We are a small drone brand selling ready-built craft to pilots through hobby shops. We want a long-range model: a 4-inch quadcopter flown from a live video picture.

1. Volume: about 1,000 a year.
2. It flies on the pilot's own strapped-on four-cell pack: 16.8 V when full, XT30 plug, up to 3000 mAh and 210 g.
3. Mass without the pack: 180 g at most.
4. Total lift: 12 N sustained, 22 N in bursts.
5. At least 20 minutes of gentle flight on the 3000 mAh pack.
6. Complete but for the pack, it fits a bag compartment of 300 x 300 x 100 mm.
7. No propeller shows in a picture 120° wide. The pilot sets the camera by hand, from level to 35° up.
8. It carries units that we stock:
   - camera, 14 mm wide, an M2 thread in each side;
   - video and control unit, 29 mm square and 12.4 mm high, four M2 holes on a 20 mm square;
   - satellite module, 18 mm square and 6.6 mm high, 5 V;
   - antenna, 115 mm long, with a 3.3 mm stem.
9. Video and control reach 3 km. If the link drops, the craft flies home by satellite position.
10. It takes the propellers that pilots already carry: 4-inch, 1.5 mm bore, two M2 screws 5 mm apart.
11. Use is outdoors in dry weather, 0 to 40 °C. It survives a 10 g landing with the largest pack.
12. After a crash the pilot can replace a propeller or a bent corner of the frame with ordinary hex keys, without soldering.
13. Price is in the middle of the market. Cost matters, but not at the expense of flight time or repair.

Processes and suppliers are open.

---

**What the limits mean in newtons**

I aimed at 154 g without the pack. Adding up the pieces gives about 162 g, so I calculate with the higher figure. With the 210 g pack the craft weighs 372 g, or 3.65 N, and each rotor carries 0.91 N in hover. The brief's lift asks 3 N per rotor sustained and 5.5 N in bursts.

A 10 g landing makes 36.5 N in all. Rough ground can put all of it on one foot, and that case sizes the arms.

**Keeping the blades out of the picture**

A plain X frame is the obvious layout. The compartment allows rotor axes up to 300 - 102 = 198 mm apart. With the lens 63 mm ahead of the centre, such an X brings the blades to about 41° from straight ahead. A tight X, 108 mm between axes, brings them to about 32°. Both show in a 120° picture, which reaches 60° to each side.

So the front arms run almost sideways, to (±70.6, -32), and the rear arms sweep back to (±70, 76.3). At 20° tilt the lens is 31 mm ahead of the front rotor axes, and the 50.7 mm blades stay about 72° from straight ahead. The cost is longer rear arms and only 6.8 mm between front and rear blade circles.

The pack goes on top. Underneath, it would need legs taller than itself, and the antenna already reaches 89 mm of the 100 mm allowed.

**Arms that can be replaced one at a time**

A lower plate with arms in one piece saves screws, but one bent arm scraps it. I use four separate 3 mm arms on a 2 mm plate, each held by two screws.

The rear arm is the worst. Its spare hole near the root leaves about 6 mm of width, so the section modulus is 6 x 3²/6 = 9 mm³.
- Burst lift: 5.5 N x 77 mm / 9 mm³ = 47 MPa.
- Landing on the outer edge of one foot, 15 mm beyond the motor axis: 36.5 N x 92 mm / 9 mm³ = 373 MPa, against a yield of about 470 MPa for 7075-T6.
- An arm of 2 mm would see about 840 MPa and stay bent.

Carbon laminate has little more than half the density, but 7075-T6 sheet fits the mass limit. Laser cutting needs no tooling at 1,000 craft a year, and small or close holes are drilled. The right arm is the left one turned over.

**Filling the bay between the plates**

The bay is 18 mm high. The video unit stands on 2 mm spacers and leaves 3.6 mm above it for the 2.6 mm battery leads. A 16 mm bay would leave 1.6 mm, too little.

The board stack and the video unit sit 47 mm apart, centre to centre, because the rear arms' roots take the space from y = 18 to 31.5 and the unit's boards start at y = 33. Eight 6061-T6 standoffs join the plates. Two upright sheets hold the camera; one M2 screw per side is both pivot and clamp.

**Motor and propeller**

Each rotor is driven directly by a 1404 outrunner of 2750 rpm/V, rated at 23 mN·m and 42 mN·m at peak. I estimate 3 N of lift at rated torque and 25,500 rpm. Torque follows thrust and speed its square root, so hover needs about 7 mN·m at 14,000 rpm. A reducer would add mass for nothing.

Two 2 x 5 x 2.5 mm ball bearings carry the shaft. Lift passes from the shaft through a clip and a shim to the lower bearing, with 0.1 mm of end float. The bell top and motor base are turned and milled from 7075-T6. The steel flux ring is turned, and twelve bought magnets are glued inside it.

The propeller is moulded in PA6 with 30% glass and has a 0.4 mm trailing edge. In a burst each blade lifts 2.75 N about 29 mm outboard of its root, 80 N·mm. On a root section of 9.4 x 1.7 mm (about 2.2 mm³) that is some 36 MPa. The pull of rotation adds an estimated 16 MPa, though it also straightens the blade. Without the straightening, the root sees 36 + 16 = 52 MPa, against about 100 MPa for this nylon when moist. Plain PA6 is lighter and would see 49 MPa, but it yields at around 45 MPa once it has taken up moisture, and a flying blade can injure. The glass makes the blade more brittle, so the root must still be tested in bursts, and a moulded sample must show that the nylon fills the 0.4 mm edge.

**Soft parts at the ground and the tail**

Feet, satellite mount and antenna holder are moulded in TPU, which gives in a knock. The motor screws pass through the feet but tighten on steel bushes, so the joint doesn't creep loose. The tail parts slide over the rear standoffs and need no screws of their own.

**Power and wiring**

Four motors take 4 x 6.6 = 26 A at rated torque and 48 A in bursts. The speed controller uses 30 V transistors of 4 milliohm, two in the current path per motor: 2 x 0.004 x 12² x 4 = 4.6 W at peak. It relies on air from flight.

Motor leads lie on the arms under tape and enter between the two boards, which are 5.8 mm apart. An eight-way harness joins the boards. A ten-way one feeds the video unit and the satellite module. The camera cable has a bow, so that it follows the whole tilt.

**Order of building and repair**

Two of the stack screws go into the lower plate first, then the arms with the short standoffs, motors and feet, speed controller, flight controller, video unit, long standoffs, camera and tail parts. The top plate closes the bay, and propellers go on last.

To change an arm, the pilot removes the foot and four motor screws, peels the tape, takes out two root screws and draws the arm out sideways. The motor stays on its leads. At the rear the capacitor's silicone bed only rests on the arms, because it cures on the capacitor in a jig before the speed controller goes in. Stuck to the arms, it would have to be cut first. Two keys, 1.3 and 1.5 mm, fit all these screws.

**Check against the brief**

- Volume: met; no process here is strained by 1,000 a year.
- Pack: met for voltage, plug and mass; the capacitor bears 25 V and the transistors 30 V, against 16.8 V. Missed for a pack wider than 38 mm: it reaches over the blade circles, only about 2 mm above the blade tips, which bend up under load, and a cut cell can burn. Before release the battery pad must thicken by at least the bend of the softest common propeller, still to be measured, plus the dip of a wide pack's edge as it rocks on a pad only 20 mm wide. The model still has the 2 mm pad.
- Mass: met on paper at about 162 g; to be weighed.
- Lift: 12 N and 22 N are estimates; to be tested, with the blade roots watched.
- Flight time: to be tested. Hover takes about 10 W per shaft. At an assumed 65% efficiency, plus 6 W for electronics, that is some 69 W. Using 80% of 44.4 Wh gives about 30 minutes.
- Compartment: met, at 257 x 243 x 89 mm.
- Picture: met for the propellers, with about 140° clear. The camera's side plates reach up to 2.1 mm ahead of a level lens and may show at the edges; to be checked on a sample.
- Camera tilt: met, from -16° to 71°.
- Stocked units: met; each has its pattern, pocket or socket. The camera sheets stand 14 mm apart, the video unit's M2 holes lie on a 20 mm square, the satellite pocket is made for 18 x 18 x 6.6 mm and the antenna holder for a 3.3 mm stem.
- Range and return home: to be tested.
- Propeller fit: met, with a 1.48 mm shaft tip and two M2 threads 5 mm apart. Hubs less than about 5 mm high need shorter screws.
- Weather: to be tested. The bearings have shields but no seals.
- Landing: the arms hold on paper; a drop test must confirm the rest. Belly screw heads clear flat ground by only 0.3 mm, so they will touch. The feet, drawn 3.5 mm thick under the arms, must become thicker by more than they and the arms give in such a landing.
- Repair: met for propellers, feet and arms, though an arm needs a new strip of tape. As the bed sticks to the capacitor alone, the capacitor's leads need a vibration test.
- Price: not costed; parts and labour must be added up and set against the middle of the market before release.

Other trade-offs: the XT30 is a 30 A plug, so its heating at a sustained 26 A must be tested, and bursts of 48 A must stay short. There is no fuse or switch; pulling the plug cuts the power. The speed controller would overheat at full load in still air, so bench runs need a fan. At the works the flight controller must be set to cut back all four motors together, never below hover, when the speed controller is hot; one motor cut alone would tip the craft over. It must also be set to end bursts in the same way before the plug overheats, after a time still to be measured with the plug already warm from 26 A. Neither setting is in the model yet.

design.py (build123d, millimetres) builds the pieces and their assembly, and ends with product, the parts list, where each made piece names the folder of its shop programs. Its other words: bodies: what moves as one, the first standing still; joins: how the copies of a body hold; joints: a tree, each at 0 in the pose drawn; holds_by: the pair that keeps a setting, or hand, or load; stops: copies that meet at the end of a range; cables: drawn only; order: each copy with the way it comes from, and how far; show: about six seconds of the product at work; in_place: wound, tied or threaded where it sits; carries: the load of its use; yearly: how many are made in a year; spec: the ratings, loads, sizes and flows of such a product; drives: what moves each axis; tools: tool points with their payload; balances: it walks, flies, swims or balances. Part 1 of 2:

FILE: design.py
"""4-inch long-range FPV quadcopter. The nose points to -y, the craft's left side is +x."""
import math

from build123d import *


# ---------------------------------------------------------------- heights
PLATE_T, ARM_T, CHEEK_T, PAD_T, FOOT_T = 2, 3, 1.5, 2, 3.5
BAY_H = 18                                  # clear height between the plates
Z_DECK = FOOT_T                             # top of the bottom plate, underside of the arms
Z_BELLY = Z_DECK - PLATE_T
Z_ARM = Z_DECK + ARM_T
Z_ROOF = Z_DECK + BAY_H
Z_TOP = Z_ROOF + PLATE_T

# ---------------------------------------------------------------- frame (left half; corners are x, y, radius)
M2, M2_PITCH, M2_CORE, M2_CLEAR = 2, 0.4, 1.6, 2.2
MOTOR_AT = {"front": (70.6, -32), "rear": (70, 76.3)}
ARM_ANGLE = {"front": -6.5, "rear": 44}
NOSE_POST, TAIL_POST = (11, -57), (7, 66.7)
ARM_POST = {"front": (8, -31.8), "rear": (9, 28.7)}
ARM_NUT = {"front": (4.4, -24.6), "rear": (4, 21.7)}
ARM_SPARE = {"front": (13, -25), "rear": (13.7, 23.8)}
SPARE_D, PRESS_NUT_D = 1.8, 3.2
PATTERN, VIDEO_Y = 20, 47                   # 20 x 20 M2 board pattern, under the stack and under the video unit
CAMERA_W = 14                               # nano camera standard
CHEEK_X = (CAMERA_W + CHEEK_T) / 2
TAB_L, TAB_PLAY, SHEET_PLAY, RELIEF_D = 4.5, 0.1, 0.2, 1
SLOT_X = CHEEK_X + SHEET_PLAY / 2           # the room for the sheet's thickness lies outboard: the camera screws draw the tabs tight
LOWER_TAB_Y, UPPER_TAB_Y = -46.1, -48.6
CUT_R = 0.8                                 # least inside radius of the plates' windows

BOTTOM_EDGE = [(4.3, -56, 7.5), (8.6, -62.3, 2.6), (14.5, -59, 4.4), (10.4, -48, 24), (10.9, -36.5, 16), (17, -28.9, 1.5),
               (17, -23.2, 1), (13.4, -20.8, 4), (12.4, -12, 30), (12.4, 14, 14), (17.8, 21.8, 4), (17.7, 27.7, 2), (12, 32.8, 3),
               (12.8, 54, 90), (8.4, 76.8, 0.5), (4.1, 68, 8), (3.3, 62, 3.2)]
BOTTOM_MIDDLE_CUTS = [
    [(0, -50, 0.4), (1.6, -53.7, 1), (8.6, -54.2, CUT_R), (4.8, -50, 4), (0.8, -49, 0.8), (2.3, -43.5, 6), (0, -36.7, CUT_R)],
    [(3.4, -35.6, CUT_R), (0, -30, CUT_R)],
    [(0, 24.2, CUT_R), (3.3, 29.6, CUT_R)]]
BOTTOM_SIDE_CUTS = [
    [(1, 36, CUT_R), (6, 36, 1.2), (7, 44, 12), (4.4, 50.5, CUT_R), (2.6, 50.5, CUT_R), (3.3, 43.5, 9)],
    [(3.3, 52.5, CUT_R), (5.3, 52.5, 1), (8, 57.5, 4), (9.1, 62.6, CUT_R), (5.5, 59.6, 4), (1.7, 58.8, CUT_R)]]
TOP_EDGE = [(4.6, -47.6, 5.4), (6.8, -56, 8), (8.3, -59.8, 2), (14.3, -59.8, 3), (10.3, -48, 24), (10.2, -36.5, 24), (12.3, -29.8, 3),
            (10.2, -24.5, 10), (9.6, -2, 250), (10.5, 22, 20), (12.7, 30.2, 3), (9, 34, 4), (11, 58, 60), (9.6, 68, 10), (7.6, 73, 0.5),
            (4.6, 66.5, 8), (3.3, 59.8, 3.2)]
TOP_MIDDLE_CUTS = [
    [(0, -39.9, 0.4), (2.3, -43.9, 4), (6.6, -45.4, CUT_R), (5.8, -40.6, 2.5), (0.7, -39.2, 1.2), (1.1, -37.2, 1), (2.7, -35.4, 1), (0, -32.2, CUT_R)]]
TOP_SIDE_CUTS = [
    [(3.1, -38.6, 1.2), (8.9, -40.4, CUT_R), (4.9, -35, 1.2)],
    [(1.2, -29.2, CUT_R), (7.4, -25.8, CUT_R), (1.2, -24, CUT_R)],
    [(1.1, 34, 1.5), (4.4, 31.7, 1.6), (6.7, 37, 8), (6, 44, 10), (2.7, 49.6, CUT_R), (3, 41, 14)],
    [(7.3, 49.4, CUT_R), (8.5, 55, 10), (8.3, 60.9, CUT_R), (3.4, 55, CUT_R)]]
PAD_EDGE = [(0, -27.6, 4), (10, -23.6, 3), (9, -2, 200), (10.2, 23, 4), (4, 30.7, 2)]

# Arm tips (along and across the arm, from the motor axis) and roots (craft x, y)
MOTOR_PCD, CLIP_RELIEF_D = 9, 4.8           # motor face: 4 x M2 on 9 mm
EYE_AT, EYE_D = 9.7, 4
ARM_EYE = [(7.6, 2.2, 1.2), (10.2, 2, 3), (12.3, 0, 1.3)]
SHANK_W, BAND_L = 6.6, 10
BAND_AT = {"front": -46.3, "rear": -63.5}
ARM_TIP = [(-8.4, 2.75, 3), (-4.2, 7.2, 2.6), (0, 5, 2), (4.2, 7, 2.2), (6.4, 4, 1), (10.6, 3.9, 5), (15.6, 0, 2.6)]
ARM_ROOT = {"front": [(9, -20.8, 6), (0.1, -20.8, 1), (0.1, -27.6, 1), (4.2, -30, 2), (6, -34.7, 2), (10.6, -34.7, 2.2), (11.6, -28.7, 2)],
            "rear": [(13.4, 26.3, 1), (11.4, 31.5, 2), (6.6, 31.5, 2), (4.4, 26.4, 2), (0.1, 24, 1), (0.1, 18, 1), (14.3, 18, 1.5)]}

# Camera side plate (craft y, z)
CAMERA_AT, CAMERA_TILT = (-51.4, 13.5), 20
CAMERA_RANGE = (-16, 71)                    # until it meets the top plate; it is flown between 0 and 35
CHEEK_NOSE = [(-59.5, Z_ROOF, 6), (-64.8, 17.3, 6), (-65.9, 10.4, 0.6), (-59.2, 10.4, 3), (-56.4, Z_DECK, 1)]
CHEEK_TAIL = [(-39.5, Z_DECK, 0.5), (-39.8, 7, 2), (-46.2, 13.6, 3), (-44.6, Z_ROOF, 0.5)]
CHEEK_WINDOW = [(-64.2, 11.4, CUT_R), (-60, 15, 4), (-57.4, 20.3, CUT_R), (-63, 17.3, 3)]
CHEEK_SLOTS = [((-52.8, 8.2), (-51.2, 9.8)), ((-48.3, 9.3), (-47.4, 8.4)), ((-50.2, 6.1), (-47.8, 5.8)), ((-44.7, 6), (-44.7, 7.2)),
               ((-54.4, 17.2), (-52, 17.8))]
POST_D, POST_THREAD = 3.2, 5.6

FOOT_EDGE = [(-9.3, 2.9, 1), (-4.3, 7.5, 3), (0, 5.2, 2), (4.2, 7.2, 2.4), (6.6, 5.3, 2), (11.2, 5.1, 6), (17.2, 0, 3.6)]
FOOT_RIM_FROM, FOOT_RIM_H, FOOT_CHAMFER, FOOT_PLAY = 7.2, 2.4, 1, 0.1
SQUEEZE = 0.2                               # by which soft pieces grip what they hold, and give under heads and nuts
HEAD_D, HEAD_H = 3.8, 2                     # ISO 4762 M2
BUSH_D, BUSH_H, BUSH_GRIP = 3, 1, 0.1       # in the feet: the motor screws tighten on steel, and end 1 mm under the coils
SLEEVE_D, SLEEVE_H = 6.4, 13.3              # of the tail mount, on the rear standoffs
TAIL_CORNER, TAIL_TILT = (92, -0.2), 22      # lower rear edge of the tail box (y, z)
TAIL_W, TAIL_L, TAIL_H, TAIL_WALL, TAIL_LIP = 21.4, 22, 9.4, 1.7, 1.4
TAIL_SLOT, CABLE_WAY_W = (9.5, 2), 11
GPS_W, GPS_H = 18, 6.6
TAIL_TOP_WINDOW = [(8.2, -23, 0), (8.2, -16.4, 0.5), (6, -14, 1), (6, -7.6, 1), (8.3, -4, 0.5), (7.2, -2.4, 0.5), (4, -4.2, 1)]
TAIL_LOW_WINDOW = [(8, -23, 0), (8, -15, 1), (5.8, -12, 1), (5.8, -6, 1), (7.9, -3, 0.5), (7, -1.9, 0.5), (4, -3.6, 1)]
ANTENNA_AT, ANTENNA_RISE = (87.4, 25.6), 35   # mouth of the holder (y, z)
STEM_D, STEM_L, HOLDER_D, HOLDER_L, COAX_WAY_D = 3.3, 85, 6.2, 12, 2.2
STEM_GRIP_L, LEAD_IN = 3.5, 0.4             # only the bottom of the bore grips: the antenna goes in and out with 20 to 40 N
HOLDER_EDGE = [(3.9, 66.7, 0), (9.4, 66.7, 0), (8.2, 74.5, 5), (4, 79.4, 4)]
HOLDER_GAP = [(4.6, 66, 0), (4.6, 72, 3), (2.6, 75, 1.5)]

# ---------------------------------------------------------------- motor 1404 (heights from the base's underside)
BEARING_D, BEARING_BORE, BEARING_W = 5, 2, 2.5      # MR52ZZ
BALL_D, BALL_CIRCLE, BEARING_SEAT_D = 0.9, 3.5, 4.99
UNDERCUT, UNDERCUT_L, UNDERCUT_RAMP = 0.1, 0.7, 0.3  # at the foot of each seat: the bearing's corner goes clear and its face lands on the shoulder
BASE_T, BASE_H, TUBE_D, SEAT_D, LAND_D = 2.5, 8.2, 6.2, 6.9, 4.2
LUG = [(2.9, -2.9, 1.6), (5.7, -1.9, 2), (7.2, -0.7, 0.4), (7.2, 0.7, 0.4), (5.7, 1.9, 2)]
STATOR_D, STATOR_H, STATOR_Z, TEETH, POLES = 14, 4, 3.8, 9, 12
AIR_GAP, GLUE = 0.2, 0.04
BELL_D, RING_BORE, RING_Z, RING_H = 18.2, 16.8, 3.2, 5.2
BELL_FLOOR, BELL_RIM, BELL_H, BELL_BORE, BELL_FLAT_D = 9, 9.7, 11.5, 15.8, 9.6
MAGNET_ARC, POCKET_PLAY, FINGER_H = 25.5, 0.4, 1    # degrees, degrees; fingers on the bell's spigot space the magnets
PUTTY_ARC = 15                                      # degrees
SPOKES = 5
BELL_WINDOW = [(4.9, 1.6, 1.6), (4.9, -1.6, 1.6), (7.2, -3.2, 0.8), (7.9, 0, 6), (7.2, 3.2, 0.8)]
BELL_SLOT = (5.7, 7, 1.6)                           # from, to, width
SHAFT_D, SHAFT_PRESS_D, SHAFT_TIP_D, COLLAR_D = 1.99, 2.02, 1.48, 2.8
SHAFT_FROM, SHAFT_TO, SHIM_T, END_FLOAT = -1.5, 16, 0.2, 0.1
CLIP_GROOVE_D, CLIP_GROOVE_W, CLIP_T = 1.5, 0.5, 0.4   # DIN 6799 1.5
WIRE_D, WIRE_Z, TAIL_END = 1.4, 0.95, -11           # motor leads: 24 AWG silicone wire
SHRINK_L = {"front": 10, "rear": 17}

# ---------------------------------------------------------------- propeller 4024: T-mount, 1.5 bore and 2 x M2 at 5 mm
HUB_D, HUB_H, HUB_BORE, HUB_HOLE, PROP_SCREWS, DRAFT = 9.6, 6, 1.5, M2_CLEAR, 5, 1
GATE_AT, GATE_D, GATE_RELIEF_D = 3, 0.9, 2          # the vestige of the pin gate under the hub lies in either of two holes of the bell
TRAILING_T, CAMBER = 0.4, 0.035                     # the thinnest trailing edge that fills in plain PA6; with 30% glass a sample must show it
# radius, leading edge, trailing edge, height of the leading edge, blade angle, thickness
BLADE = [(3.4, 3, 3, 4.6, 28, 1.9), (6, 4.7, 3.7, 5.2, 27, 1.7), (10, 6.2, 5, 5.9, 24.5, 1.5), (15, 6.9, 5.9, 6.3, 23.5, 1.4),
         (20, 7.3, 5.4, 6.3, 22.5, 1.3), (25, 7.5, 4.1, 6.2, 20.5, 1.2), (30, 7.4, 2.8, 6, 18, 1.2), (35, 7.1, 1.8, 5.8, 15.5, 1.2),
         (40, 6.7, 1, 5.5, 13.5, 1.2), (44.5, 5.8, 0.5, 5.1, 12, 1.1), (48.3, 4.3, 0.3, 4.7, 11.5, 0.9), (50.7, 1.7, 0.1, 4.3, 11, 0.7)]
# name, arm, side, turn seen from above (1: anticlockwise), blade direction
ROTORS = [("front left", "front", 1, -1, 57.5), ("front right", "front", -1, 1, 121.5),
          ("rear right", "rear", -1, -1, 39.5), ("rear left", "rear", 1, 1, 129.5)]

# ---------------------------------------------------------------- boards
BOARD_T, BOARD_W, BOARD_R, BOARD_HOLE = 1.6, 27, 3.2, 3
NUT_H, NUT_AF = 1.6, 4
GROMMET_D, GROMMET_SHORT, GROMMET_LONG = 4.5, 1.1, 2.9
Z_ESC = Z_DECK + NUT_H + GROMMET_SHORT - SQUEEZE
Z_FC = Z_ESC + BOARD_T + 2 * GROMMET_LONG
Z_STACK_NUT = Z_FC + BOARD_T + GROMMET_SHORT - SQUEEZE
ESC_W, PHASE_PITCH, PHASE_X, PHASE_PAD = 31, 3.6, 14.1, (2.2, 2.8)
POWER_X, POWER_Y, POWER_PAD, POWER_HOLE = 4.2, 15, (3.6, 3.2), 2
ESC_TAB_X, ESC_FRONT, ESC_REAR = 6.6, -18, 17               # its tabs for the harness socket and the battery leads
ESC_EDGE = [(ESC_TAB_X, ESC_FRONT, 1), (ESC_TAB_X, -13.5, 1), (13, -13.5, BOARD_R - 1), (13, -10.9, 0), (ESC_W / 2, -10.9, 0.5), (ESC_W / 2, 10.9, 0.5),
            (13, 10.9, 0), (13, 13.5, BOARD_R - 1), (ESC_TAB_X, 13.5, 1), (ESC_TAB_X, ESC_REAR, 1)]
PIN_PITCH, SOCKET_DEPTH, SOCKET_H, PLUG_OUT, PLUG_GRIP = 1, 4.3, 2.9, 1.8, 0.04     # JST SH
# Rear harness, pin by pin. Caddx Vista: supply, ground, RX, TX, signal ground, S.Bus. Beitian BN-180: VCC, RX, TX, GND.
REAR_HARNESS = [("VBAT", "red"), ("GND", "black"), ("TX1", "yellow"), ("RX1", "blue"), ("GND", "orange"), ("SBUS", "green"),
                ("+5V", "red"), ("TX6", "green"), ("RX6", "white"), ("GND", "black")]
USB_Y, BUTTON_Y, SIDE_SOCKETS_Y = 2.5, -3.9, (-3.3, 3.3)    # clear of the 7.2 mm socket that turns the stack nuts
CAP_D, CAP_L, CAP_AT = 6.3, 11, (18.8, 11)          # y of its bung, z of its axis
CAP_LEAD_X, CAP_LEAD_D, CAP_HOLE, CAP_PAD, CAP_BED = 1.25, 0.6, 0.8, 1.4, (3, 5)      # the bed goes down between the rear arms' press nuts
VIDEO_Z, VIDEO_POSTS, VIDEO_H, SPACER_H = 5.5, 25.5, 12.4, 2
PLUG_AT, PLUG_RISE, XT30_PITCH = (74.7, 26.2), 23, 5  # lead end of the battery plug (y, z)
CUP_D, CUP_L, LEAD_D, LEAD_SLEEVE_L = 2.8, 2.6, 2.6, 6.5

UP = (Align.CENTER, Align.CENTER, Align.MIN)
DOWN = (Align.CENTER, Align.CENTER, Align.MAX)


# ================================================================ helpers
def outline(corners, plane=Plane.XY):
    """A face through corners (x, y, radius), each rounded by its radius."""
    turns = []
    for before, (x, y, r), after in zip(corners[-1:] + corners[:-1], corners, corners[1:] + corners[:1]):
        p = Vector(x, y)
        a, b = (Vector(*before[:2]) - p).normalized(), (Vector(*after[:2]) - p).normalized()
        half = math.radians(a.get_angle(b)) / 2
        turns.append((p + a * (r / math.tan(half)), p + (a + b).normalized() * (r / math.sin(half) - r), p + b * (r / math.tan(half))) if r else (p, p, p))
    edges = []
    for (start, middle, end), following in zip(turns, turns[1:] + turns[:1]):
        if (end - start).length > 1e-6:
            edges.append(Edge.make_three_point_arc(start, middle, end))
        edges.append(Edge.make_line(end, following[0]))
    face = Face(Wire(edges))
    return plane * (face if face.normal_at().Z > 0 else -face)


def flipped(corners):
    return [(-x, y, r) for x, y, r in reversed(corners)]


def whole(half):
    """Both halves of an outline that is symmetric about x = 0."""
    return half + [c for c in flipped(half) if c[0]]


def whole_across(half):
    """Both halves of an outline that is symmetric about y = 0."""
    return half + [(x, -y, r) for x, y, r in reversed(half) if y]


def turned(corners, angle, at=(0, 0)):
    c, s = math.cos(math.radians(angle)), math.sin(math.radians(angle))
    return [(at[0] + x * c - y * s, at[1] + x * s + y * c, *rest) for x, y, *rest in corners]


def pairs(*points):
    return [(side * x, y) for x, y in points for side in (1, -1)]


def square(pitch, y=0):
    return pairs((pitch / 2, y - pitch / 2), (pitch / 2, y + pitch / 2))


def half_section(points):
    """The section (radius, z) of a turned piece."""
    return Face(Wire.make_polygon([(r, 0, z) for r, z in points]))


def tab_reliefs(y):
    return [(x + i * (CHEEK_T / 2 - 0.15), y + j * (TAB_L / 2 - 0.25)) for x, _ in pairs((SLOT_X, y)) for i in (1, -1) for j in (1, -1)]


MOTOR_HOLES = [turned([(MOTOR_PCD / 2, 0)], 45 + 90 * k)[0] for k in range(4)]
GATE_RELIEFS = [(0, side * GATE_AT) for side in (1, -1)]
BOTTOM_HOLES = pairs(NOSE_POST, TAIL_POST, *ARM_POST.values(), *ARM_NUT.values()) + square(PATTERN) + square(PATTERN, VIDEO_Y)
TOP_HOLES = pairs(NOSE_POST, TAIL_POST, *ARM_POST.values())
CHEEK_RELIEFS = [(y + j * (TAB_L / 2 + 0.25), z + k * 0.2) for y, z, k in ((LOWER_TAB_Y, Z_DECK, -1), (UPPER_TAB_Y, Z_ROOF, 1)) for j in (1, -1)]


# ================================================================ frame
def deck_plate(edge, middle_cuts, side_cuts, tab_y, holes, spare=()):
    with BuildPart() as plate:
        extrude(outline(whole(edge)), PLATE_T)
        for cut in [*map(whole, middle_cuts), *side_cuts, *map(flipped, side_cuts)]:
            extrude(outline(cut), PLATE_T, mode=Mode.SUBTRACT)
        with BuildSketch():
            with Locations(*pairs((SLOT_X, tab_y))):
                SlotOverall(TAB_L + TAB_PLAY, CHEEK_T + SHEET_PLAY, rotation=90)
            with Locations(*tab_reliefs(tab_y)):
                Circle(RELIEF_D / 2)
        extrude(amount=PLATE_T, mode=Mode.SUBTRACT)
        for d, points in ((M2_CLEAR, holes), (SPARE_D, spare)):
            if points:
                with Locations(*points):
                    Hole(d / 2)
    return plate.part


def make_bottom_plate():
    return deck_plate(BOTTOM_EDGE, BOTTOM_MIDDLE_CUTS, BOTTOM_SIDE_CUTS, LOWER_TAB_Y, BOTTOM_HOLES, pairs(*ARM_SPARE.values()))


def make_top_plate():
    return deck_plate(TOP_EDGE, TOP_MIDDLE_CUTS, TOP_SIDE_CUTS, UPPER_TAB_Y, TOP_HOLES)


def arm_edge(end):
    tip = whole_across([(BAND_AT[end] + BAND_L / 2, SHANK_W / 2, 0), *ARM_TIP])
    band = [(BAND_AT[end] - BAND_L / 2 - 1, side * SHANK_W / 2, 0) for side in (1, -1)]
    root = ARM_ROOT[end][::-1]
    return turned([band[0], *tip, band[1]], ARM_ANGLE[end], MOTOR_AT[end]) + root


def arm_holes(end):
    """Diameter and places of an arm's round holes."""
    return {M2_CLEAR: turned(MOTOR_HOLES, ARM_ANGLE[end], MOTOR_AT[end]) + [ARM_POST[end]], SPARE_D: [ARM_SPARE[end]], PRESS_NUT_D: [ARM_NUT[end]],
            CLIP_RELIEF_D: [MOTOR_AT[end]]}


def arm(end):
    with BuildPart() as piece:
        extrude(outline(arm_edge(end)), ARM_T)
        extrude(outline(turned(whole_across(ARM_EYE), ARM_ANGLE[end], MOTOR_AT[end])), ARM_T, mode=Mode.SUBTRACT)
        for d, points in arm_holes(end).items():
            with Locations(*points):
                Hole(d / 2)
    return piece.part


def make_front_arm():
    return arm("front")


def make_rear_arm():
    return arm("rear")


def cheek_edge(root_r=0):
    low = [(LOWER_TAB_Y + j * TAB_L / 2, z, r) for j, z, r in ((-1, Z_DECK, root_r), (-1, Z_BELLY, 0), (1, Z_BELLY, 0), (1, Z_DECK, root_r))]
    high = [(UPPER_TAB_Y + j * TAB_L / 2, z, r) for j, z, r in ((1, Z_ROOF, root_r), (1, Z_TOP, 0), (-1, Z_TOP, 0), (-1, Z_ROOF, root_r))]
    return CHEEK_NOSE + low + CHEEK_TAIL + high


def make_camera_plate():
    with BuildPart() as plate:
        extrude(outline(cheek_edge()), CHEEK_T)
        extrude(outline(CHEEK_WINDOW), CHEEK_T, mode=Mode.SUBTRACT)
        with BuildSketch():
            for a, b in CHEEK_SLOTS:
                SlotCenterPoint(((a[0] + b[0]) / 2, (a[1] + b[1]) / 2), b, 2 * CUT_R)
        extrude(amount=CHEEK_T, mode=Mode.SUBTRACT)
        with Locations(CAMERA_AT):
            Hole(M2_CLEAR / 2)
        with Locations(*CHEEK_RELIEFS):
            Hole(RELIEF_D / 2)
    return plate.part


def standoff(length):
    with BuildPart() as post:
        Cylinder(POST_D / 2, length, align=UP)
        chamfer(post.edges().filter_by(GeomType.CIRCLE), 0.15)
        for face in (Plane.XY.offset(length), Plane((0, 0, 0), z_dir=(0, 0, -1))):
            with Locations(face):
                Hole(M2 / 2, POST_THREAD)
                Hole(M2_CORE / 2, POST_THREAD + 3 * M2_PITCH)
    return post.part


def make_long_standoff():
    return standoff(BAY_H)


def make_short_standoff():
    return standoff(BAY_H - ARM_T)


def make_battery_pad():
    with BuildPart() as pad:
        extrude(outline(whole(PAD_EDGE)), PAD_T)
    return pad.part


# ================================================================ soft pieces
def make_foot():
    edge = whole_across(FOOT_EDGE)
    with BuildPart() as foot:
        extrude(outline(edge), FOOT_T + FOOT_RIM_H)
        chamfer(foot.faces().sort_by(Axis.Z)[0].edges(), FOOT_CHAMFER * 0.8)
        with BuildSketch(Plane.XY.offset(FOOT_T)):          # the rim that wraps the arm's tip
            add(outline(whole_across(ARM_TIP)))
            offset(amount=FOOT_PLAY)
            with Locations((FOOT_RIM_FROM, 0)):
                Rectangle(30, 30, align=(Align.MAX, Align.CENTER))
        extrude(amount=FOOT_RIM_H, mode=Mode.SUBTRACT)
        with Locations(Plane((0, 0, 0), x_dir=(1, 0, 0), z_dir=(0, 0, -1))):
            with Locations(*MOTOR_HOLES):
                CounterBoreHole((BUSH_D - BUSH_GRIP) / 2, HEAD_D / 2 + 0.15, FOOT_T - BUSH_H - SQUEEZE)
        with BuildSketch():
            with Locations((EYE_AT - 0.3, 0)):
                SlotOverall(EYE_D + 0.9, EYE_D)
        extrude(amount=FOOT_T, mode=Mode.SUBTRACT)
    return foot.part


TAIL = Plane((0, *TAIL_CORNER), x_dir=(1, 0, 0), z_dir=(0, math.sin(math.radians(TAIL_TILT)), math.cos(math.radians(TAIL_TILT))))
ANTENNA = Plane((0, *ANTENNA_AT), x_dir=(1, 0, 0), z_dir=(0, math.cos(math.radians(ANTENNA_RISE)), math.sin(math.radians(ANTENNA_RISE))))
GPS_Y = -TAIL_WALL - GPS_W / 2
Z_HOLDER = Z_DECK + SLEEVE_H


def tail_side():
    """The tail mount seen from the side (y, z, radius)."""
    y = TAIL_POST[1]
    low, rear_low, rear_high = (TAIL.from_local_coords(p) for p in ((0, -TAIL_L + 1, 0), (0, 0, 0), (0, 0, TAIL_H)))
    knee = rear_high.Y - (Z_HOLDER - rear_high.Z) / math.tan(math.radians(TAIL_TILT))
    return [(y, low.Z, 0), (low.Y, low.Z, 6), (rear_low.Y, rear_low.Z, 1), (rear_high.Y, rear_high.Z, 1), (knee, Z_HOLDER, 6), (y, Z_HOLDER, 0)]


def tail_slots():
    """Where the slots in both sides and in the rear face enter, looking outward."""
    middle = [(TAIL_W / 2, -TAIL_SLOT[0], TAIL.x_dir), (-TAIL_W / 2, -TAIL_SLOT[0], -TAIL.x_dir), (0, 0, Vector(0, 1, 0))]
    return [Plane(TAIL.from_local_coords((x, y, TAIL_H / 2)), x_dir=out.cross(TAIL.z_dir), z_dir=out) for x, y, out in middle]


def make_tail_mount():
    (x, y), side = TAIL_POST, tail_side()
    plan = whole([(x + SLEEVE_D / 2 - 0.2, y, 0), (TAIL_W / 2, y + 7, 20), (TAIL_W / 2, side[3][0], 2)])
    with BuildPart() as mount:
        extrude(outline(side, Plane.YZ), TAIL_W, both=True)
        extrude(outline(plan), Z_ROOF, mode=Mode.INTERSECT)
        extrude(outline(whole([(CABLE_WAY_W / 2, y - 1, 0), (CABLE_WAY_W / 2, y + 12, 0)])), Z_ROOF, mode=Mode.SUBTRACT)
        with Locations(TAIL):
            with Locations((0, GPS_Y, TAIL_LIP)):
                Box(GPS_W - SQUEEZE, GPS_W, GPS_H, align=UP, mode=Mode.SUBTRACT)
        extrude(outline(whole([(a, max(b, -TAIL_WALL - GPS_W), r) for a, b, r in TAIL_TOP_WINDOW]), TAIL.offset(TAIL_H / 2)), TAIL_H, mode=Mode.SUBTRACT)
        extrude(outline(whole([(a, max(b, -TAIL_WALL - GPS_W), r) for a, b, r in TAIL_LOW_WINDOW]), TAIL.offset(-1)), TAIL_H / 2, mode=Mode.SUBTRACT)
        for mouth in tail_slots():
            with BuildSketch(mouth.offset(1.5)):
                SlotOverall(*TAIL_SLOT)
            extrude(amount=-TAIL_WALL - 2.5, mode=Mode.SUBTRACT)
        with Locations(*[(a, b, Z_DECK) for a, b in pairs(TAIL_POST)]):
            Cylinder(SLEEVE_D / 2, SLEEVE_H, align=UP)
            Hole(POST_D / 2 + 0.1)
    return mount.part


def holder_bore():
    """From the mouth inward (radius, z): lead-in, guide, grip, and the way of the coaxial cable."""
    guide, grip, way, step = STEM_D / 2, (STEM_D - SQUEEZE) / 2, COAX_WAY_D / 2, STEM_GRIP_L - HOLDER_L
    return [(guide + LEAD_IN, 0), (guide, -LEAD_IN), (guide, step + LEAD_IN), (grip, step), (grip, -HOLDER_L), (way, -HOLDER_L), (way, -HOLDER_L - 6), (0, -HOLDER_L - 6)]


def make_antenna_holder():
    with BuildPart() as holder:
        deck = Plane.XY.offset(Z_HOLDER)
        extrude(outline(whole(HOLDER_EDGE[1:]), deck), Z_ROOF - Z_HOLDER)
        extrude(outline(whole(HOLDER_GAP), deck), Z_ROOF - Z_HOLDER, mode=Mode.SUBTRACT)
        with Locations(ANTENNA):
            Cylinder(HOLDER_D / 2, HOLDER_L, align=DOWN)
        revolve(ANTENNA * half_section([(0, 0), *holder_bore()]), Axis(ANTENNA.origin, ANTENNA.z_dir), mode=Mode.SUBTRACT)
        split(bisect_by=deck)
        with Locations(*[(a, b, Z_HOLDER) for a, b in pairs(TAIL_POST)]):
            Cylinder(SLEEVE_D / 2, Z_ROOF - Z_HOLDER, align=UP)
            Hole(POST_D / 2 + 0.1)
    return holder.part


# ================================================================ motor
def base_edge():
    return [c for k in range(4) for c in turned(LUG, 45 + 90 * k)]


def make_motor_base():
    tube, seat, bore, land = (TUBE_D - GLUE) / 2, SEAT_D / 2, BEARING_SEAT_D / 2, LAND_D / 2
    lower = [(0, 0), (bore + 0.15, 0), (bore, 0.15), (bore, BEARING_W - UNDERCUT_L), (bore + UNDERCUT, BEARING_W - UNDERCUT_L + UNDERCUT_RAMP),
             (bore + UNDERCUT, BEARING_W), (land, BEARING_W)]
    with BuildPart() as base:
        extrude(outline(base_edge()), BASE_T)
        revolve(half_section([(0, BASE_T), (seat, BASE_T), (seat, STATOR_Z), (tube, STATOR_Z), (tube, BASE_H - 0.15), (tube - 0.15, BASE_H), (0, BASE_H)]), Axis.Z)
        revolve(half_section(lower + [(r, BASE_H - z) for r, z in reversed(lower)]), Axis.Z, mode=Mode.SUBTRACT)
        with Locations(*MOTOR_HOLES):
            Hole(M2 / 2, BASE_T)
    return base.part


def make_stator_core():
    with BuildPart() as core:
        with BuildSketch(Plane.XY.offset(STATOR_Z)):
            Circle(STATOR_D / 2)
            Circle(STATOR_D / 2 - 0.6, mode=Mode.SUBTRACT)
            with PolarLocations(STATOR_D / 2, TEETH, start_angle=180 / TEETH):
                Rectangle(2, 1, mode=Mode.SUBTRACT)
            with PolarLocations(5.1, TEETH):
                Rectangle(3, 1.4)
            Circle(4)
            Circle(TUBE_D / 2, mode=Mode.SUBTRACT)
        extrude(amount=STATOR_H)
    return core.part


def make_winding():
    overhang = 0.8
    with BuildPart() as winding:
        for k in range(TEETH):
            way = Vector(1, 0, 0).rotate(Axis.Z, 360 * k / TEETH)
            with BuildSketch(Plane(way * 4.2 + Vector(0, 0, STATOR_Z + STATOR_H / 2), x_dir=(0, 0, 1), z_dir=way)):
                RectangleRounded(STATOR_H + 2 * overhang, 2.9, 1.1)
                Rectangle(STATOR_H, 1.4, mode=Mode.SUBTRACT)
            extrude(amount=2)
        with BuildSketch(Plane.XY.offset(STATOR_Z - overhang - 0.1)):      # links between the coils
            Circle(6.1)
            Circle(5.55, mode=Mode.SUBTRACT)
        extrude(amount=0.5)
        with Locations(*[(0, k * WIRE_D, WIRE_Z) for k in (-1, 0, 1)]):      # the three phase ends
            with Locations((-5.7, 0, -0.35)):
                Cylinder(0.35, STATOR_Z - overhang - WIRE_Z + 0.6, align=UP)
            with Locations((-5.7, 0, 0)):
                Cylinder(0.3, -5.7 - TAIL_END, rotation=(0, -90, 0), align=UP)
    return winding.part


def bell_section():
    r, spigot, seam, end = BELL_D / 2, (RING_BORE - GLUE) / 2, RING_Z + RING_H, STATOR_Z + STATOR_H - FINGER_H
    return [(0, BELL_FLOOR), (BELL_BORE / 2, BELL_FLOOR), (BELL_BORE / 2, end), (spigot - 0.15, end), (spigot, end + 0.15), (spigot, seam),
            (r - 0.1, seam), (r, seam + 0.1), (r, BELL_RIM - 0.3), (r - 0.3, BELL_RIM), (BELL_FLAT_D / 2, BELL_H), (0, BELL_H)]


def magnet_pocket():
    """The gap between two fingers, on +x, from outside the spigot to inside it and back."""
    half, outside, inside = (MAGNET_ARC + POCKET_PLAY) / 2, BELL_D / 2 + 0.4, BELL_BORE / 2 - 1.2
    return [turned([(r, 0, 0)], a)[0] for r, a in ((outside, half), (inside, half), (inside, -half), (outside, -half))]


def make_bell_top():
    with BuildPart() as bell:
        revolve(half_section(bell_section()), Axis.Z)
        with BuildSketch():
            with PolarLocations(0, POLES):
                add(outline(magnet_pocket()))
        extrude(amount=STATOR_Z + STATOR_H, mode=Mode.SUBTRACT)
        for k in range(SPOKES):
            extrude(outline(turned(BELL_WINDOW, 360 * k / SPOKES)), BELL_H, mode=Mode.SUBTRACT)
        with BuildSketch():
            with PolarLocations((BELL_SLOT[0] + BELL_SLOT[1]) / 2, SPOKES, start_angle=180 / SPOKES):
                SlotCenterToCenter(BELL_SLOT[1] - BELL_SLOT[0], BELL_SLOT[2])
        extrude(amount=BELL_H, mode=Mode.SUBTRACT)
        Hole(BEARING_BORE / 2, BELL_H)
        with Locations(*pairs((PROP_SCREWS / 2, 0))):
            Hole(M2 / 2, BELL_H)
        with Locations(*GATE_RELIEFS):
            Hole(GATE_RELIEF_D / 2, BELL_H)
    return bell.part


def make_flux_ring():
    with BuildPart() as ring:
        with Locations((0, 0, RING_Z)):
            Cylinder(BELL_D / 2, RING_H, align=UP)
        Hole(RING_BORE / 2)
        chamfer(ring.edges().filter_by(GeomType.CIRCLE), 0.1)
    return ring.part


def make_magnet():
    inner, outer = STATOR_D / 2 + AIR_GAP, (RING_BORE - GLUE) / 2
    with BuildPart() as magnet:
        revolve(half_section([(inner, STATOR_Z), (outer, STATOR_Z), (outer, STATOR_Z + STATOR_H), (inner, STATOR_Z + STATOR_H)]), Axis.Z, MAGNET_ARC)
    return magnet.part


def make_balancing_putty():
    """In the ring's lip. The balancing machine says where and how much: G6.3 at 30,000 rpm, 0.012 g mm. As drawn it makes up for the clip's gap."""
    inner, outer, low = RING_BORE / 2 - 0.6, RING_BORE / 2, RING_Z + 0.15
    with BuildPart() as dab:
        revolve(half_section([(inner, STATOR_Z), (outer, STATOR_Z), (outer, low), (inner + 0.2, low)]), Axis.Z, PUTTY_ARC)
    return dab.part


def shaft_section():
    r, seat, tip, groove, c = SHAFT_D / 2, SHAFT_PRESS_D / 2, SHAFT_TIP_D / 2, CLIP_GROOVE_D / 2, 0.2
    low = -SHIM_T - CLIP_T - END_FLOAT
    return [(0, SHAFT_FROM), (r - c, SHAFT_FROM), (r, SHAFT_FROM + c), (r, low), (groove, low), (groove, low + CLIP_GROOVE_W), (r, low + CLIP_GROOVE_W),
            (r, BASE_H), (COLLAR_D / 2, BASE_H), (COLLAR_D / 2, BELL_FLOOR), (seat, BELL_FLOOR), (seat, BELL_H - 0.4),
            (tip, BELL_H - 0.1), (tip, SHAFT_TO - c), (tip - c, SHAFT_TO), (0, SHAFT_TO)]


def make_shaft():
    with BuildPart() as shaft:
        revolve(half_section(shaft_section()), Axis.Z)
    return shaft.part


def ring(bore, d, height):
    with BuildPart() as piece:
        Cylinder(d / 2, height, align=UP)
        Hole(bore / 2)
    return piece.part


def make_bearing_inner():
    with BuildPart() as race:
        Cylinder(1.45, BEARING_W, align=UP)
        Hole(BEARING_BORE / 2)
        with Locations((0, 0, BEARING_W / 2)):
            Torus(BALL_CIRCLE / 2, BALL_D / 2 + 0.01, mode=Mode.SUBTRACT)
    return race.part


def make_bearing_outer():
    """The outer ring with its shields and balls."""
    r, w, lip, shield = BEARING_D / 2, BEARING_W, 2.05, 1.52
    with BuildPart() as race:
        revolve(half_section([(shield, 0.15), (lip, 0.15), (lip, 0), (r - 0.1, 0), (r, 0.1), (r, w - 0.1), (r - 0.1, w), (lip, w), (lip, w - 0.15), (shield, w - 0.15),
                              (shield, w - 0.35), (lip, w - 0.35), (lip, 0.35), (shield, 0.35)]), Axis.Z)
        with Locations((0, 0, w / 2)):
            with PolarLocations(BALL_CIRCLE / 2, 7):
                Sphere(BALL_D / 2)
    return race.part


def make_shim():
    return ring(BEARING_BORE + 0.05, 3.2, SHIM_T)


def make_clip():
    with BuildPart() as clip:
        Cylinder(2, CLIP_T, align=UP)
        Hole(CLIP_GROOVE_D / 2)
        extrude(outline([(0, 0.64, 0), (0.7, 0.64, 0), (2, 1.1, 0), (2, -1.1, 0), (0.7, -0.64, 0), (0, -0.64, 0)]), CLIP_T, mode=Mode.SUBTRACT)
    return clip.part


def shrink_sleeve(length):
    with BuildPart() as sleeve:
        with BuildSketch(Plane((-BELL_D / 2 + 0.6, 0, WIRE_Z), x_dir=(0, 1, 0), z_dir=(-1, 0, 0))):
            SlotCenterToCenter(2 * WIRE_D + 0.3, 2 * WIRE_Z)
            SlotCenterToCenter(2 * WIRE_D + 0.3, WIRE_D + 0.1, mode=Mode.SUBTRACT)
        extrude(amount=length)
    return sleeve.part


def make_front_sleeve():
    return shrink_sleeve(SHRINK_L["front"])


def make_rear_sleeve():
    return shrink_sleeve(SHRINK_L["rear"])


def make_tape_band():
    w, top, t = SHANK_W / 2, WIRE_Z + WIRE_D / 2 + 0.05, 0.3
    with BuildPart() as band:
        extrude(outline(whole([(w + t, -ARM_T - t, t), (w + t, 0.2, 0.5), (1.5 * WIRE_D + 0.35, top + t, 0.9)]), Plane.YZ), BAND_L / 2, both=True)
        extrude(outline(whole([(w, -ARM_T, 0), (w, 0.1, 0), (1.5 * WIRE_D + 0.2, top, 0.6)]), Plane.YZ), BAND_L / 2, both=True, mode=Mode.SUBTRACT)
    return band.part


# ================================================================ propellers
# Round the aerofoil, as roots of the share of its chord: from the trailing edge along the lower face, round the nose and back along the upper face
STATIONS = (-1, -0.85, -0.65, -0.4, -0.2, 0, 0.2, 0.4, 0.65, 0.85, 1)


def camber_point(row, s):
    """On the camber line, at a share s of the chord behind the nose."""
    r, lead, trail, z, angle, _ = row
    chord = lead + trail
    return Vector(r, s * chord - lead, z - s * chord * math.tan(math.radians(angle)) + 4 * CAMBER * chord * s * (1 - s))


def blade_section(row):
    """An aerofoil with a round nose, thickest at a third of its chord."""
    *_, angle, thick = row
    height = lambda u: u * (TRAILING_T + 2.6 * (thick - 0.6 * TRAILING_T) * (1 - u * u)) / 2 / math.cos(math.radians(angle))
    points = [camber_point(row, u * u) + Vector(0, 0, height(u)) for u in STATIONS]
    return Face(Wire([Edge.make_spline(points, parameters=list(STATIONS)), Edge.make_line(points[-1], points[0])]))


def make_propeller_cw():
    with BuildPart() as prop:
        blade = loft([blade_section(row) for row in BLADE])
        add(blade.rotate(Axis.Z, 180))
        top = HUB_D / 2 - HUB_H * math.tan(math.radians(DRAFT))
        revolve(half_section([(0, 0), (HUB_D / 2, 0), (top, HUB_H - 0.2), (top - 0.2, HUB_H), (0, HUB_H)]).rotate(Axis.Z, 90), Axis.Z)
        Hole(HUB_BORE / 2)
        with Locations(*pairs((PROP_SCREWS / 2, 0))):
            Hole(HUB_HOLE / 2)
    return prop.part


def make_propeller_ccw():
    return mirror(make_propeller_cw(), Plane.XZ)


# ================================================================ boards and what is soldered to them
FC_EDGE = [(BOARD_W / 2, -BOARD_W / 2, BOARD_R), (BOARD_W / 2, BOARD_W / 2, BOARD_R)]
PHASE_PADS = [(side * PHASE_X, (k - 2.5) * PHASE_PITCH) for side in (1, -1) for k in range(6)]


def make_speed_controller():
    with BuildPart() as bare:
        extrude(outline(whole(ESC_EDGE)), BOARD_T)
        with Locations(*square(PATTERN)):
            Hole(BOARD_HOLE / 2)
        for x, d in ((POWER_X, POWER_HOLE), (CAP_LEAD_X, CAP_HOLE)):        # for the battery's and the capacitor's leads
            with Locations(*pairs((x, POWER_Y))):
                Hole(d / 2)
    return bare.part


def make_flight_controller():
    with BuildPart() as bare:
        extrude(outline(whole(FC_EDGE)), BOARD_T)
        with Locations(*square(PATTERN)):
            Hole(BOARD_HOLE / 2)
    return bare.part


def make_grommet():
    r, neck, bore, top = GROMMET_D / 2, BOARD_HOLE / 2, M2 / 2, BOARD_T + GROMMET_LONG
    with BuildPart() as grommet:
        revolve(half_section([(bore, -GROMMET_SHORT), (r - 0.4, -GROMMET_SHORT), (r, 0.4 - GROMMET_SHORT), (r, 0), (neck, 0), (neck, BOARD_T),
                              (r, BOARD_T), (r, top - 0.4), (r - 0.4, top), (bore, top)]), Axis.Z)
    return grommet.part


def socket(pins):
    """JST SH side-entry socket: the mouth lies at y = 0 and faces -y."""
    with BuildPart() as body:
        Box(pins * PIN_PITCH + 2, SOCKET_DEPTH, SOCKET_H, align=(Align.CENTER, Align.MIN, Align.MIN))
        with Locations((0, 0, 0.5)):
            Box(pins * PIN_PITCH + 0.8, 3.2, 1.9, align=(Align.CENTER, Align.MIN, Align.MIN), mode=Mode.SUBTRACT)
        with Locations((pins * PIN_PITCH / 2 - 0.3, 0, 2.1)):                # key
            Box(0.5, 3.2, 0.3, align=(Align.CENTER, Align.MIN, Align.MIN))
    return body.part


def plug(pins):
    with BuildPart() as body:
        with Locations((0, 0, 0.5)):
            Box(pins * PIN_PITCH + 0.8 + PLUG_GRIP, 3.2, 1.9, align=(Align.CENTER, Align.MIN, Align.MIN))
            Box(pins * PIN_PITCH + 2, PLUG_OUT, 1.9, align=(Align.CENTER, Align.MAX, Align.MIN))
        with Locations((pins * PIN_PITCH / 2 - 0.3, 0, 2.1)):                # keyway
            Box(0.5, 3.2, 0.3, align=(Align.CENTER, Align.MIN, Align.MIN), mode=Mode.SUBTRACT)
    return body.part


def make_usb_socket():
    """Micro-USB B receptacle, mouth 6.9 x 1.85, at y = 0 and facing -y."""
    with BuildPart() as shell:
        extrude(outline(whole([(2.7, 0, 0.3), (3.75, 1.1, 0.3), (3.75, 2.45, 0.5)]), Plane.XZ), -5)
        extrude(outline(whole([(2.6, 0.3, 0.2), (3.45, 1.2, 0.2), (3.45, 2.15, 0.3)]), Plane.XZ), -3.6, mode=Mode.SUBTRACT)
        with Locations((0, 0.8, 1.25)):
            Box(5, 3, 0.6, align=(Align.CENTER, Align.MIN, Align.MIN))
        with Locations(*[(x, y, 2.45) for x, y in pairs((2.3, 1.7))]):       # latch windows
            Box(0.7, 1.2, 0.7, mode=Mode.SUBTRACT)
    return shell.part


def make_boot_button():
    with BuildPart() as button:
        Box(4.6, 2.3, 1.8, align=(Align.CENTER, Align.MIN, Align.MIN))
        with Locations((0, 0, 0.4)):
            Box(1.8, 0.9, 1, align=(Align.CENTER, Align.MAX, Align.MIN))
    return button.part


def make_solder_bead():
    with BuildPart() as bead:
        with BuildSketch():
            RectangleRounded(*PHASE_PAD, 1.05)
        extrude(amount=1.6)
        fillet(bead.faces().sort_by(Axis.Z)[-1].edges(), 1)
    return bead.part


def make_capacitor():
    """Radial can along +y from its bung; the leads bend down through the board."""
    drop, reach, bend = CAP_AT[1] - Z_ESC + 0.5, CAP_AT[0] - POWER_Y, 1
    with BuildPart() as can:
        Cylinder(CAP_D / 2, CAP_L, rotation=(-90, 0, 0), align=UP)
        fillet(can.edges().filter_by(GeomType.CIRCLE), 0.5)
        for x, _ in pairs((CAP_LEAD_X, 0)):
            with BuildLine() as lead:
                FilletPolyline((x, 0, 0), (x, -reach, 0), (x, -reach, -drop), radius=bend)
            with BuildSketch(Plane((x, 0, 0), z_dir=(0, -1, 0))):
                Circle(CAP_LEAD_D / 2)
            sweep(path=lead.line)
    return can.part


def make_capacitor_bed():
    """A bead of silicone adhesive between the can and the roots of the rear arms"""
    with BuildPart() as bead:
        with BuildSketch(Plane.XY.offset(Z_ARM - CAP_AT[1])):
            with Locations((0, CAP_BED[1] / 2)):
                RectangleRounded(*CAP_BED, 1)
        extrude(amount=CAP_AT[1] - Z_ARM)
        Cylinder(CAP_D / 2, 2 * CAP_L, rotation=(-90, 0, 0), mode=Mode.SUBTRACT)
        split(bisect_by=Plane.XY, keep=Keep.BOTTOM)
    return bead.part


def make_battery_plug():
    """XT30 male plug along +z from its lead end: two 2 mm pins, 5 apart, in a keyed shroud."""
    shape = lambda w, h: [(w, -h, 0.4), (w, h, 0.4), (1.2 - w, h, 0.3), (-w, h - 1.2, 0.3), (-w, 1.2 - h, 0.3), (1.2 - w, -h, 0.3)]
    with BuildPart() as body:
        extrude(outline(shape(5.1, 2.6)), 10.8)
        extrude(outline(shape(4.5, 2), Plane.XY.offset(4.6)), 6.2, mode=Mode.SUBTRACT)
        with Locations(*[(0, y, 2.2) for y in (2.6, -2.6)]):        # grip
            Box(7.2, 0.5, 2.6, mode=Mode.SUBTRACT)
        with Locations(*[(x, 0, 2.2) for x in (7.7, -7.7)]):        # waist
            Cylinder(3, 6, rotation=(90, 0, 0), mode=Mode.SUBTRACT)
        with Locations(*pairs((XT30_PITCH / 2, 0))):
            Cylinder(1, 9.6, align=UP)
            Cylinder(CUP_D / 2, CUP_L, align=DOWN)          # solder cups
    return body.part


def make_lead_sleeve():
    """Shrunk over a solder cup and the end of its lead."""
    return ring(CUP_D - 0.06, CUP_D + 0.6, LEAD_SLEEVE_L)

# ================================================================ video and navigation units
def make_camera_body():
    """Looks along -y; the origin is the pivot."""
    with BuildPart() as body:
        with BuildSketch(Plane.XZ.offset(-5)):
            RectangleRounded(CAMERA_W, CAMERA_W, 1.5)
        extrude(amount=9.2)
        with BuildSketch():                                 # shoulder that blends into the lens collar
            with BuildLine():
                Polyline((4.5, -3.8), (4.5, -4.2), (0, -4.2), (0, 5), (9.4, 5), (9.4, -0.4))
                ThreePointArc((9.4, -0.4), (7, -2.8), (4.5, -3.8))
            make_face()
        revolve(axis=Axis.Y, mode=Mode.INTERSECT)
        with BuildSketch(Plane.XZ.offset(-2.6)):            # seam of the back cover
            Rectangle(CAMERA_W + 1, CAMERA_W + 1)
            RectangleRounded(CAMERA_W - 0.5, CAMERA_W - 0.5, 1.3, mode=Mode.SUBTRACT)
        extrude(amount=0.3, mode=Mode.SUBTRACT)
        for side in (1, -1):
            with Locations(Plane((side * CAMERA_W / 2, 0, 0), z_dir=(side, 0, 0))):
                Hole(M2 / 2, 3.2)
    return body.part


def make_camera_lens():
    with BuildPart() as lens:
        barrel = half_section([(0, 4.2), (4.3, 4.2), (4.3, 5.9), (3.7, 5.9), (3.7, 8.8), (4.6, 8.8), (4.6, 9.2), (5.4, 9.2), (5.4, 8.8), (5.8, 8.8),
                               (6.2, 9.2), (6.2, 12.1), (6, 12.3), (5.4, 12.3), (5.2, 11.9), (2.4, 11.6), (2.3, 11.9), (1.3, 12.2), (0, 12.3)])
        revolve(barrel.rotate(Axis.X, 90), Axis.Y)
        with BuildSketch(Plane.XZ.offset(4.4)):             # knurl of the lock ring
            with PolarLocations(4.4, 24):
                Circle(0.3)
        extrude(amount=1.5, mode=Mode.SUBTRACT)
    return lens.part


VIDEO_BOARDS, VIDEO_BOARD_T = (2.4, 8.2), 1
# Its terminals: six solder pads and the antenna's U.FL socket at the rear, the camera's socket at the front
VIDEO_PADS = [(-7.2 + 0.9 * k, 13.3, VIDEO_BOARDS[1] + VIDEO_BOARD_T) for k in range(6)]
ANTENNA_SOCKET, CAMERA_SOCKET = (2, 13, VIDEO_BOARDS[1] + VIDEO_BOARD_T), (4.6, -13, VIDEO_BOARDS[0] + VIDEO_BOARD_T)


def make_video_case():
    """Three heat spreaders, joined by four corner posts."""
    low, high = VIDEO_BOARDS
    with BuildPart() as case:
        for z, h, w, l in ((0, low, 25, 17), (0, low, 16.5, 27), (low + VIDEO_BOARD_T + 1.3, high - low - VIDEO_BOARD_T - 1.3, 25.6, 15),
                           (low + VIDEO_BOARD_T, high - low - VIDEO_BOARD_T, 17, 27)):
            with BuildSketch(Plane.XY.offset(z)):
                RectangleRounded(w, l, 1.5)
            extrude(amount=h)
        with BuildSketch(Plane.XY.offset(high + VIDEO_BOARD_T)):
            with Locations((0, -0.9)):
                RectangleRounded(15, 25.2, 1.5)
            with Locations((0, PATTERN / 2), (0, -PATTERN / 2)):
                Rectangle(PATTERN, 3.4)
            with Locations((-5, 0)):
                RectangleRounded(16, 15, 1.5)
            with Locations((8, 4.8)):
                RectangleRounded(6, 5, 1)
        extrude(amount=VIDEO_H - high - VIDEO_BOARD_T)
        for z in (0, VIDEO_H):                              # cooling grooves
            with Locations(*[(0, y, z) for y in (-1.5, 0.5, 2.5)]):
                Box(14, 0.7, 0.8, mode=Mode.SUBTRACT)
        with BuildSketch():                                 # channels round the underside's corners, and a groove across it
            with Locations(*pairs((10.6, 12.3), (10.6, -12.3))):
                RectangleRounded(12.7, 12.7, 1.5)
                RectangleRounded(11.3, 11.3, 0.8, mode=Mode.SUBTRACT)
            with Locations((0, -3.3)):
                Rectangle(25, 0.5)
        extrude(amount=0.3, mode=Mode.SUBTRACT)
        with Locations(*[(9.5, y, VIDEO_H) for y in (4, 5.8)]):     # slots beside the socket
            Box(4, 0.4, 0.8, mode=Mode.SUBTRACT)
        with BuildSketch(Plane.XY.offset(0.8)):             # corner lugs
            for a, b in zip(square(PATTERN), square(VIDEO_POSTS)):
                SlotCenterPoint(((a[0] + b[0]) / 2, (a[1] + b[1]) / 2), b, 3.6)
        extrude(amount=high + VIDEO_BOARD_T + 0.4)
        with Locations(*square(PATTERN)):
            Cylinder(2.2, VIDEO_H, align=UP)
        add(make_video_boards(), mode=Mode.SUBTRACT)
        with Locations(*square(PATTERN)):
            Hole(M2_CLEAR / 2)
        for z in VIDEO_BOARDS:                              # seams where the boards lie between the posts
            with BuildSketch(Plane.XY.offset(z)):
                with Locations(*square(VIDEO_POSTS)):
                    Circle(2.2)
                    Circle(1.65, mode=Mode.SUBTRACT)
            extrude(amount=VIDEO_BOARD_T, mode=Mode.SUBTRACT)
        for x, y in square(VIDEO_POSTS):                    # their screws: heads up at the front and down at the rear
            ends = [Plane((x, y, high + VIDEO_BOARD_T + 1.2)), Plane((x, y, 0.8), z_dir=(0, 0, -1))]
            head, tip = ends if y < 0 else ends[::-1]
            with Locations(head):
                Cone(1.4, 1.1, 0.6, align=UP)
            with BuildSketch(head.offset(0.6)):
                RegularPolygon(0.6, 6)
            extrude(amount=-0.5, mode=Mode.SUBTRACT)
            with Locations(tip):
                Hole(0.9, 0.8)
    return case.part


def make_video_boards():
    with BuildPart() as boards:
        for z in VIDEO_BOARDS:
            with BuildSketch(Plane.XY.offset(z)):
                Rectangle(27, 28)
                with Locations(*square(VIDEO_POSTS)):
                    Circle(2.2, mode=Mode.SUBTRACT)
                with Locations(*square(PATTERN)):
                    Circle(1.6, mode=Mode.SUBTRACT)
            extrude(amount=VIDEO_BOARD_T)
        with Locations((12.3, -1, VIDEO_BOARDS[0] + VIDEO_BOARD_T)):        # board connector
            Box(2, 14, 1.1, align=UP)
        with Locations(*VIDEO_PADS):
            Box(0.7, 1.2, 0.3, align=UP)
        with Locations(ANTENNA_SOCKET):
            Cylinder(1, 1.8, align=UP)
        with Locations(CAMERA_SOCKET):
            Box(6, 2, 1.6, align=UP)
        with Locations((-13.2, 0, VIDEO_BOARDS[0])):                        # ribbon between the boards
            Box(0.6, 12, VIDEO_BOARDS[1] - VIDEO_BOARDS[0], align=UP)
    return boards.part


def make_video_socket():
    """USB-C receptacle, mouth 8.34 x 2.56, facing +x."""
    with BuildPart() as shell:
        mouth = Plane((14.3, -2.8, VIDEO_BOARDS[1] + VIDEO_BOARD_T + 1.6), x_dir=(0, 1, 0), z_dir=(-1, 0, 0))
        with BuildSketch(mouth):
            RectangleRounded(8.94, 3.2, 1.3)
        extrude(amount=6.8)
        with BuildSketch(mouth):
            RectangleRounded(8.34, 2.56, 1.1)
            Rectangle(6.7, 0.7, mode=Mode.SUBTRACT)
        extrude(amount=6, mode=Mode.SUBTRACT)
        with Locations(*[mouth.origin + (-4.6, y, 1.6) for y in (-1.8, 1.8)]):      # dimples
            Box(0.7, 1.4, 0.3, mode=Mode.SUBTRACT)
    return shell.part


def make_antenna():
    with BuildPart() as antenna:
        revolve(half_section([(0, -HOLDER_L), (STEM_D / 2, -HOLDER_L), (STEM_D / 2, STEM_L), (2.4, STEM_L), (2.8, STEM_L + 0.4), (2.8, STEM_L + 3.9),
                              (3.3, STEM_L + 3.9), (3.6, STEM_L + 3.5), (4.6, STEM_L + 3.5), (6, STEM_L + 6), (6, STEM_L + 18), (0, STEM_L + 18)]), Axis.Z)
        fillet(antenna.faces().sort_by(Axis.Z)[-1].edges(), 1.8)
    return antenna.part


GPS_BOARD_Z, GPS_BOARD_T, GPS_SOCKET_X = SOCKET_H, 0.9, 0.4


def make_gps_board():
    with BuildPart() as module:
        with Locations((0, 0, GPS_BOARD_Z)):
            Box(GPS_W, GPS_W, GPS_BOARD_T, align=UP)
        with Locations((0, 3, 0)):                          # shield
            Box(16.4, 11.4, GPS_BOARD_Z, align=UP)
        with Locations((-5.8, -6.2, GPS_BOARD_Z)):          # back-up cell
            Cylinder(2.3, 1.6, align=DOWN)
        with Locations((GPS_SOCKET_X, SOCKET_DEPTH - GPS_W / 2 + 0.7, GPS_BOARD_Z)):        # the socket's legs
            with GridLocations(PIN_PITCH, 0, 4, 1):
                Box(0.4, 1.3, 0.4, align=DOWN)
        with Locations((5, -6, GPS_BOARD_Z), (6.8, -6, GPS_BOARD_Z)):                       # lamps
            Box(0.8, 1.6, 0.6, align=DOWN)
    return module.part


def make_gps_patch():
    with BuildPart() as patch:
        with BuildSketch(Plane.XY.offset(GPS_BOARD_Z + GPS_BOARD_T)):
            RectangleRounded(GPS_W, GPS_W, 1.5)
        extrude(amount=GPS_H - GPS_BOARD_Z - GPS_BOARD_T)
        with Locations((0, -1, GPS_H)):                     # feed pin
            Cone(1.7, 0.8, 0.6, align=UP)
    return patch.part


# ================================================================ fasteners
def button_screw(length, head_d=3.5):
    with BuildPart() as screw:
        with BuildSketch(Plane.XZ):
            with BuildLine():
                Polyline((1, 1.2), (0, 1.2), (0, -length), (M2 / 2 - 0.2, -length), (M2 / 2, 0.2 - length), (M2 / 2, 0), (head_d / 2, 0), (head_d / 2, 0.3))
                RadiusArc((head_d / 2, 0.3), (1, 1.2), -1.4)
            make_face()
        revolve(axis=Axis.Z)
        with BuildSketch(Plane.XY.offset(1.2)):
            RegularPolygon(0.65, 6, major_radius=False)
        extrude(amount=-0.9, mode=Mode.SUBTRACT)
    return screw.part


def cap_screw(length):
    with BuildPart() as screw:
        revolve(half_section([(0, -length), (M2 / 2 - 0.24, -length), (M2 / 2, 0.24 - length), (M2 / 2, 0), (HEAD_D / 2, 0), (HEAD_D / 2, HEAD_H - 0.2),
                              (HEAD_D / 2 - 0.15, HEAD_H), (0, HEAD_H)]), Axis.Z)
        with BuildSketch(Plane.XY.offset(HEAD_H)):
            RegularPolygon(0.75, 6, major_radius=False)
        extrude(amount=-1.1, mode=Mode.SUBTRACT)
    return screw.part


def make_nylon_screw():
    with BuildPart() as screw:
        Cylinder(HEAD_D / 2, NUT_H, align=UP)
        fillet(screw.faces().sort_by(Axis.Z)[-1].edges(), 0.5)
        Cylinder(M2 / 2, 14, align=DOWN)
        with Locations((0, 0, NUT_H)):
            Box(2.2, 0.5, 1.6, mode=Mode.SUBTRACT)
            Box(0.5, 2.2, 1.6, mode=Mode.SUBTRACT)
    return screw.part


def make_nylon_nut():
    with BuildPart() as nut:
        with BuildSketch():
            RegularPolygon(NUT_AF / 2, 6, major_radius=False)
        extrude(amount=NUT_H)
        revolve(half_section([(M2 / 2, 0), (NUT_AF / 2, 0), (NUT_AF / 2 + 0.4, 0.3), (NUT_AF / 2 + 0.4, NUT_H - 0.3), (NUT_AF / 2, NUT_H), (M2 / 2, NUT_H)]),
                Axis.Z, mode=Mode.INTERSECT)
    return nut.part


def make_press_nut():
    with BuildPart() as nut:
        r = PRESS_NUT_D / 2 + 0.04
        revolve(half_section([(M2 / 2, -1.5), (r - 0.2, -1.5), (r, -1.3), (r, 0), (2.25, 0), (2.25, 1.2), (2, 1.5), (M2 / 2, 1.5)]), Axis.Z)
        with BuildSketch():                                 # knurl
            with PolarLocations(r + 0.05, 12):
                Circle(0.2)
        extrude(amount=-1.5, mode=Mode.SUBTRACT)
    return nut.part


def make_foot_bush():
    return ring(M2_CLEAR, BUSH_D, BUSH_H)


def make_video_spacer():
    return ring(M2_CLEAR, 4.2, SPACER_H)


# ================================================================ places
OVER = Rot(180, 0, 0)
MOTORS = [Pos(side * MOTOR_AT[end][0], MOTOR_AT[end][1], Z_ARM) * Rot(0, 0, 90 - side * (90 - ARM_ANGLE[end])) for _, end, side, _, _ in ROTORS]
BELLS = [Pos(m.position) * Rot(0, 0, rotor[4]) for m, rotor in zip(MOTORS, ROTORS)]
CAMERA = Pos(0, *CAMERA_AT) * Rot(-CAMERA_TILT, 0, 0)
VIDEO = Pos(0, VIDEO_Y, VIDEO_Z)
GPS = TAIL.location * Pos(0, GPS_Y, TAIL_LIP)
GPS_SOCKET = GPS * Pos(GPS_SOCKET_X, -GPS_W / 2, GPS_BOARD_Z) * Rot(0, 180, 0)
BATTERY_PLUG = Pos(0, *PLUG_AT) * Rot(PLUG_RISE - 90, 0, 0)
ESC_SOCKET = Pos(0, ESC_FRONT, Z_ESC + BOARD_T)
FC_TOP = Pos(0, 0, Z_FC + BOARD_T)
FC_FRONT, FC_REAR = FC_TOP * Pos(0, -BOARD_W / 2), FC_TOP * Pos(0, BOARD_W / 2) * Rot(0, 0, 180)
STEEL_STACK = [(-PATTERN / 2, -PATTERN / 2), (PATTERN / 2, PATTERN / 2)]
NYLON_STACK = [(-x, y) for x, y in STEEL_STACK]
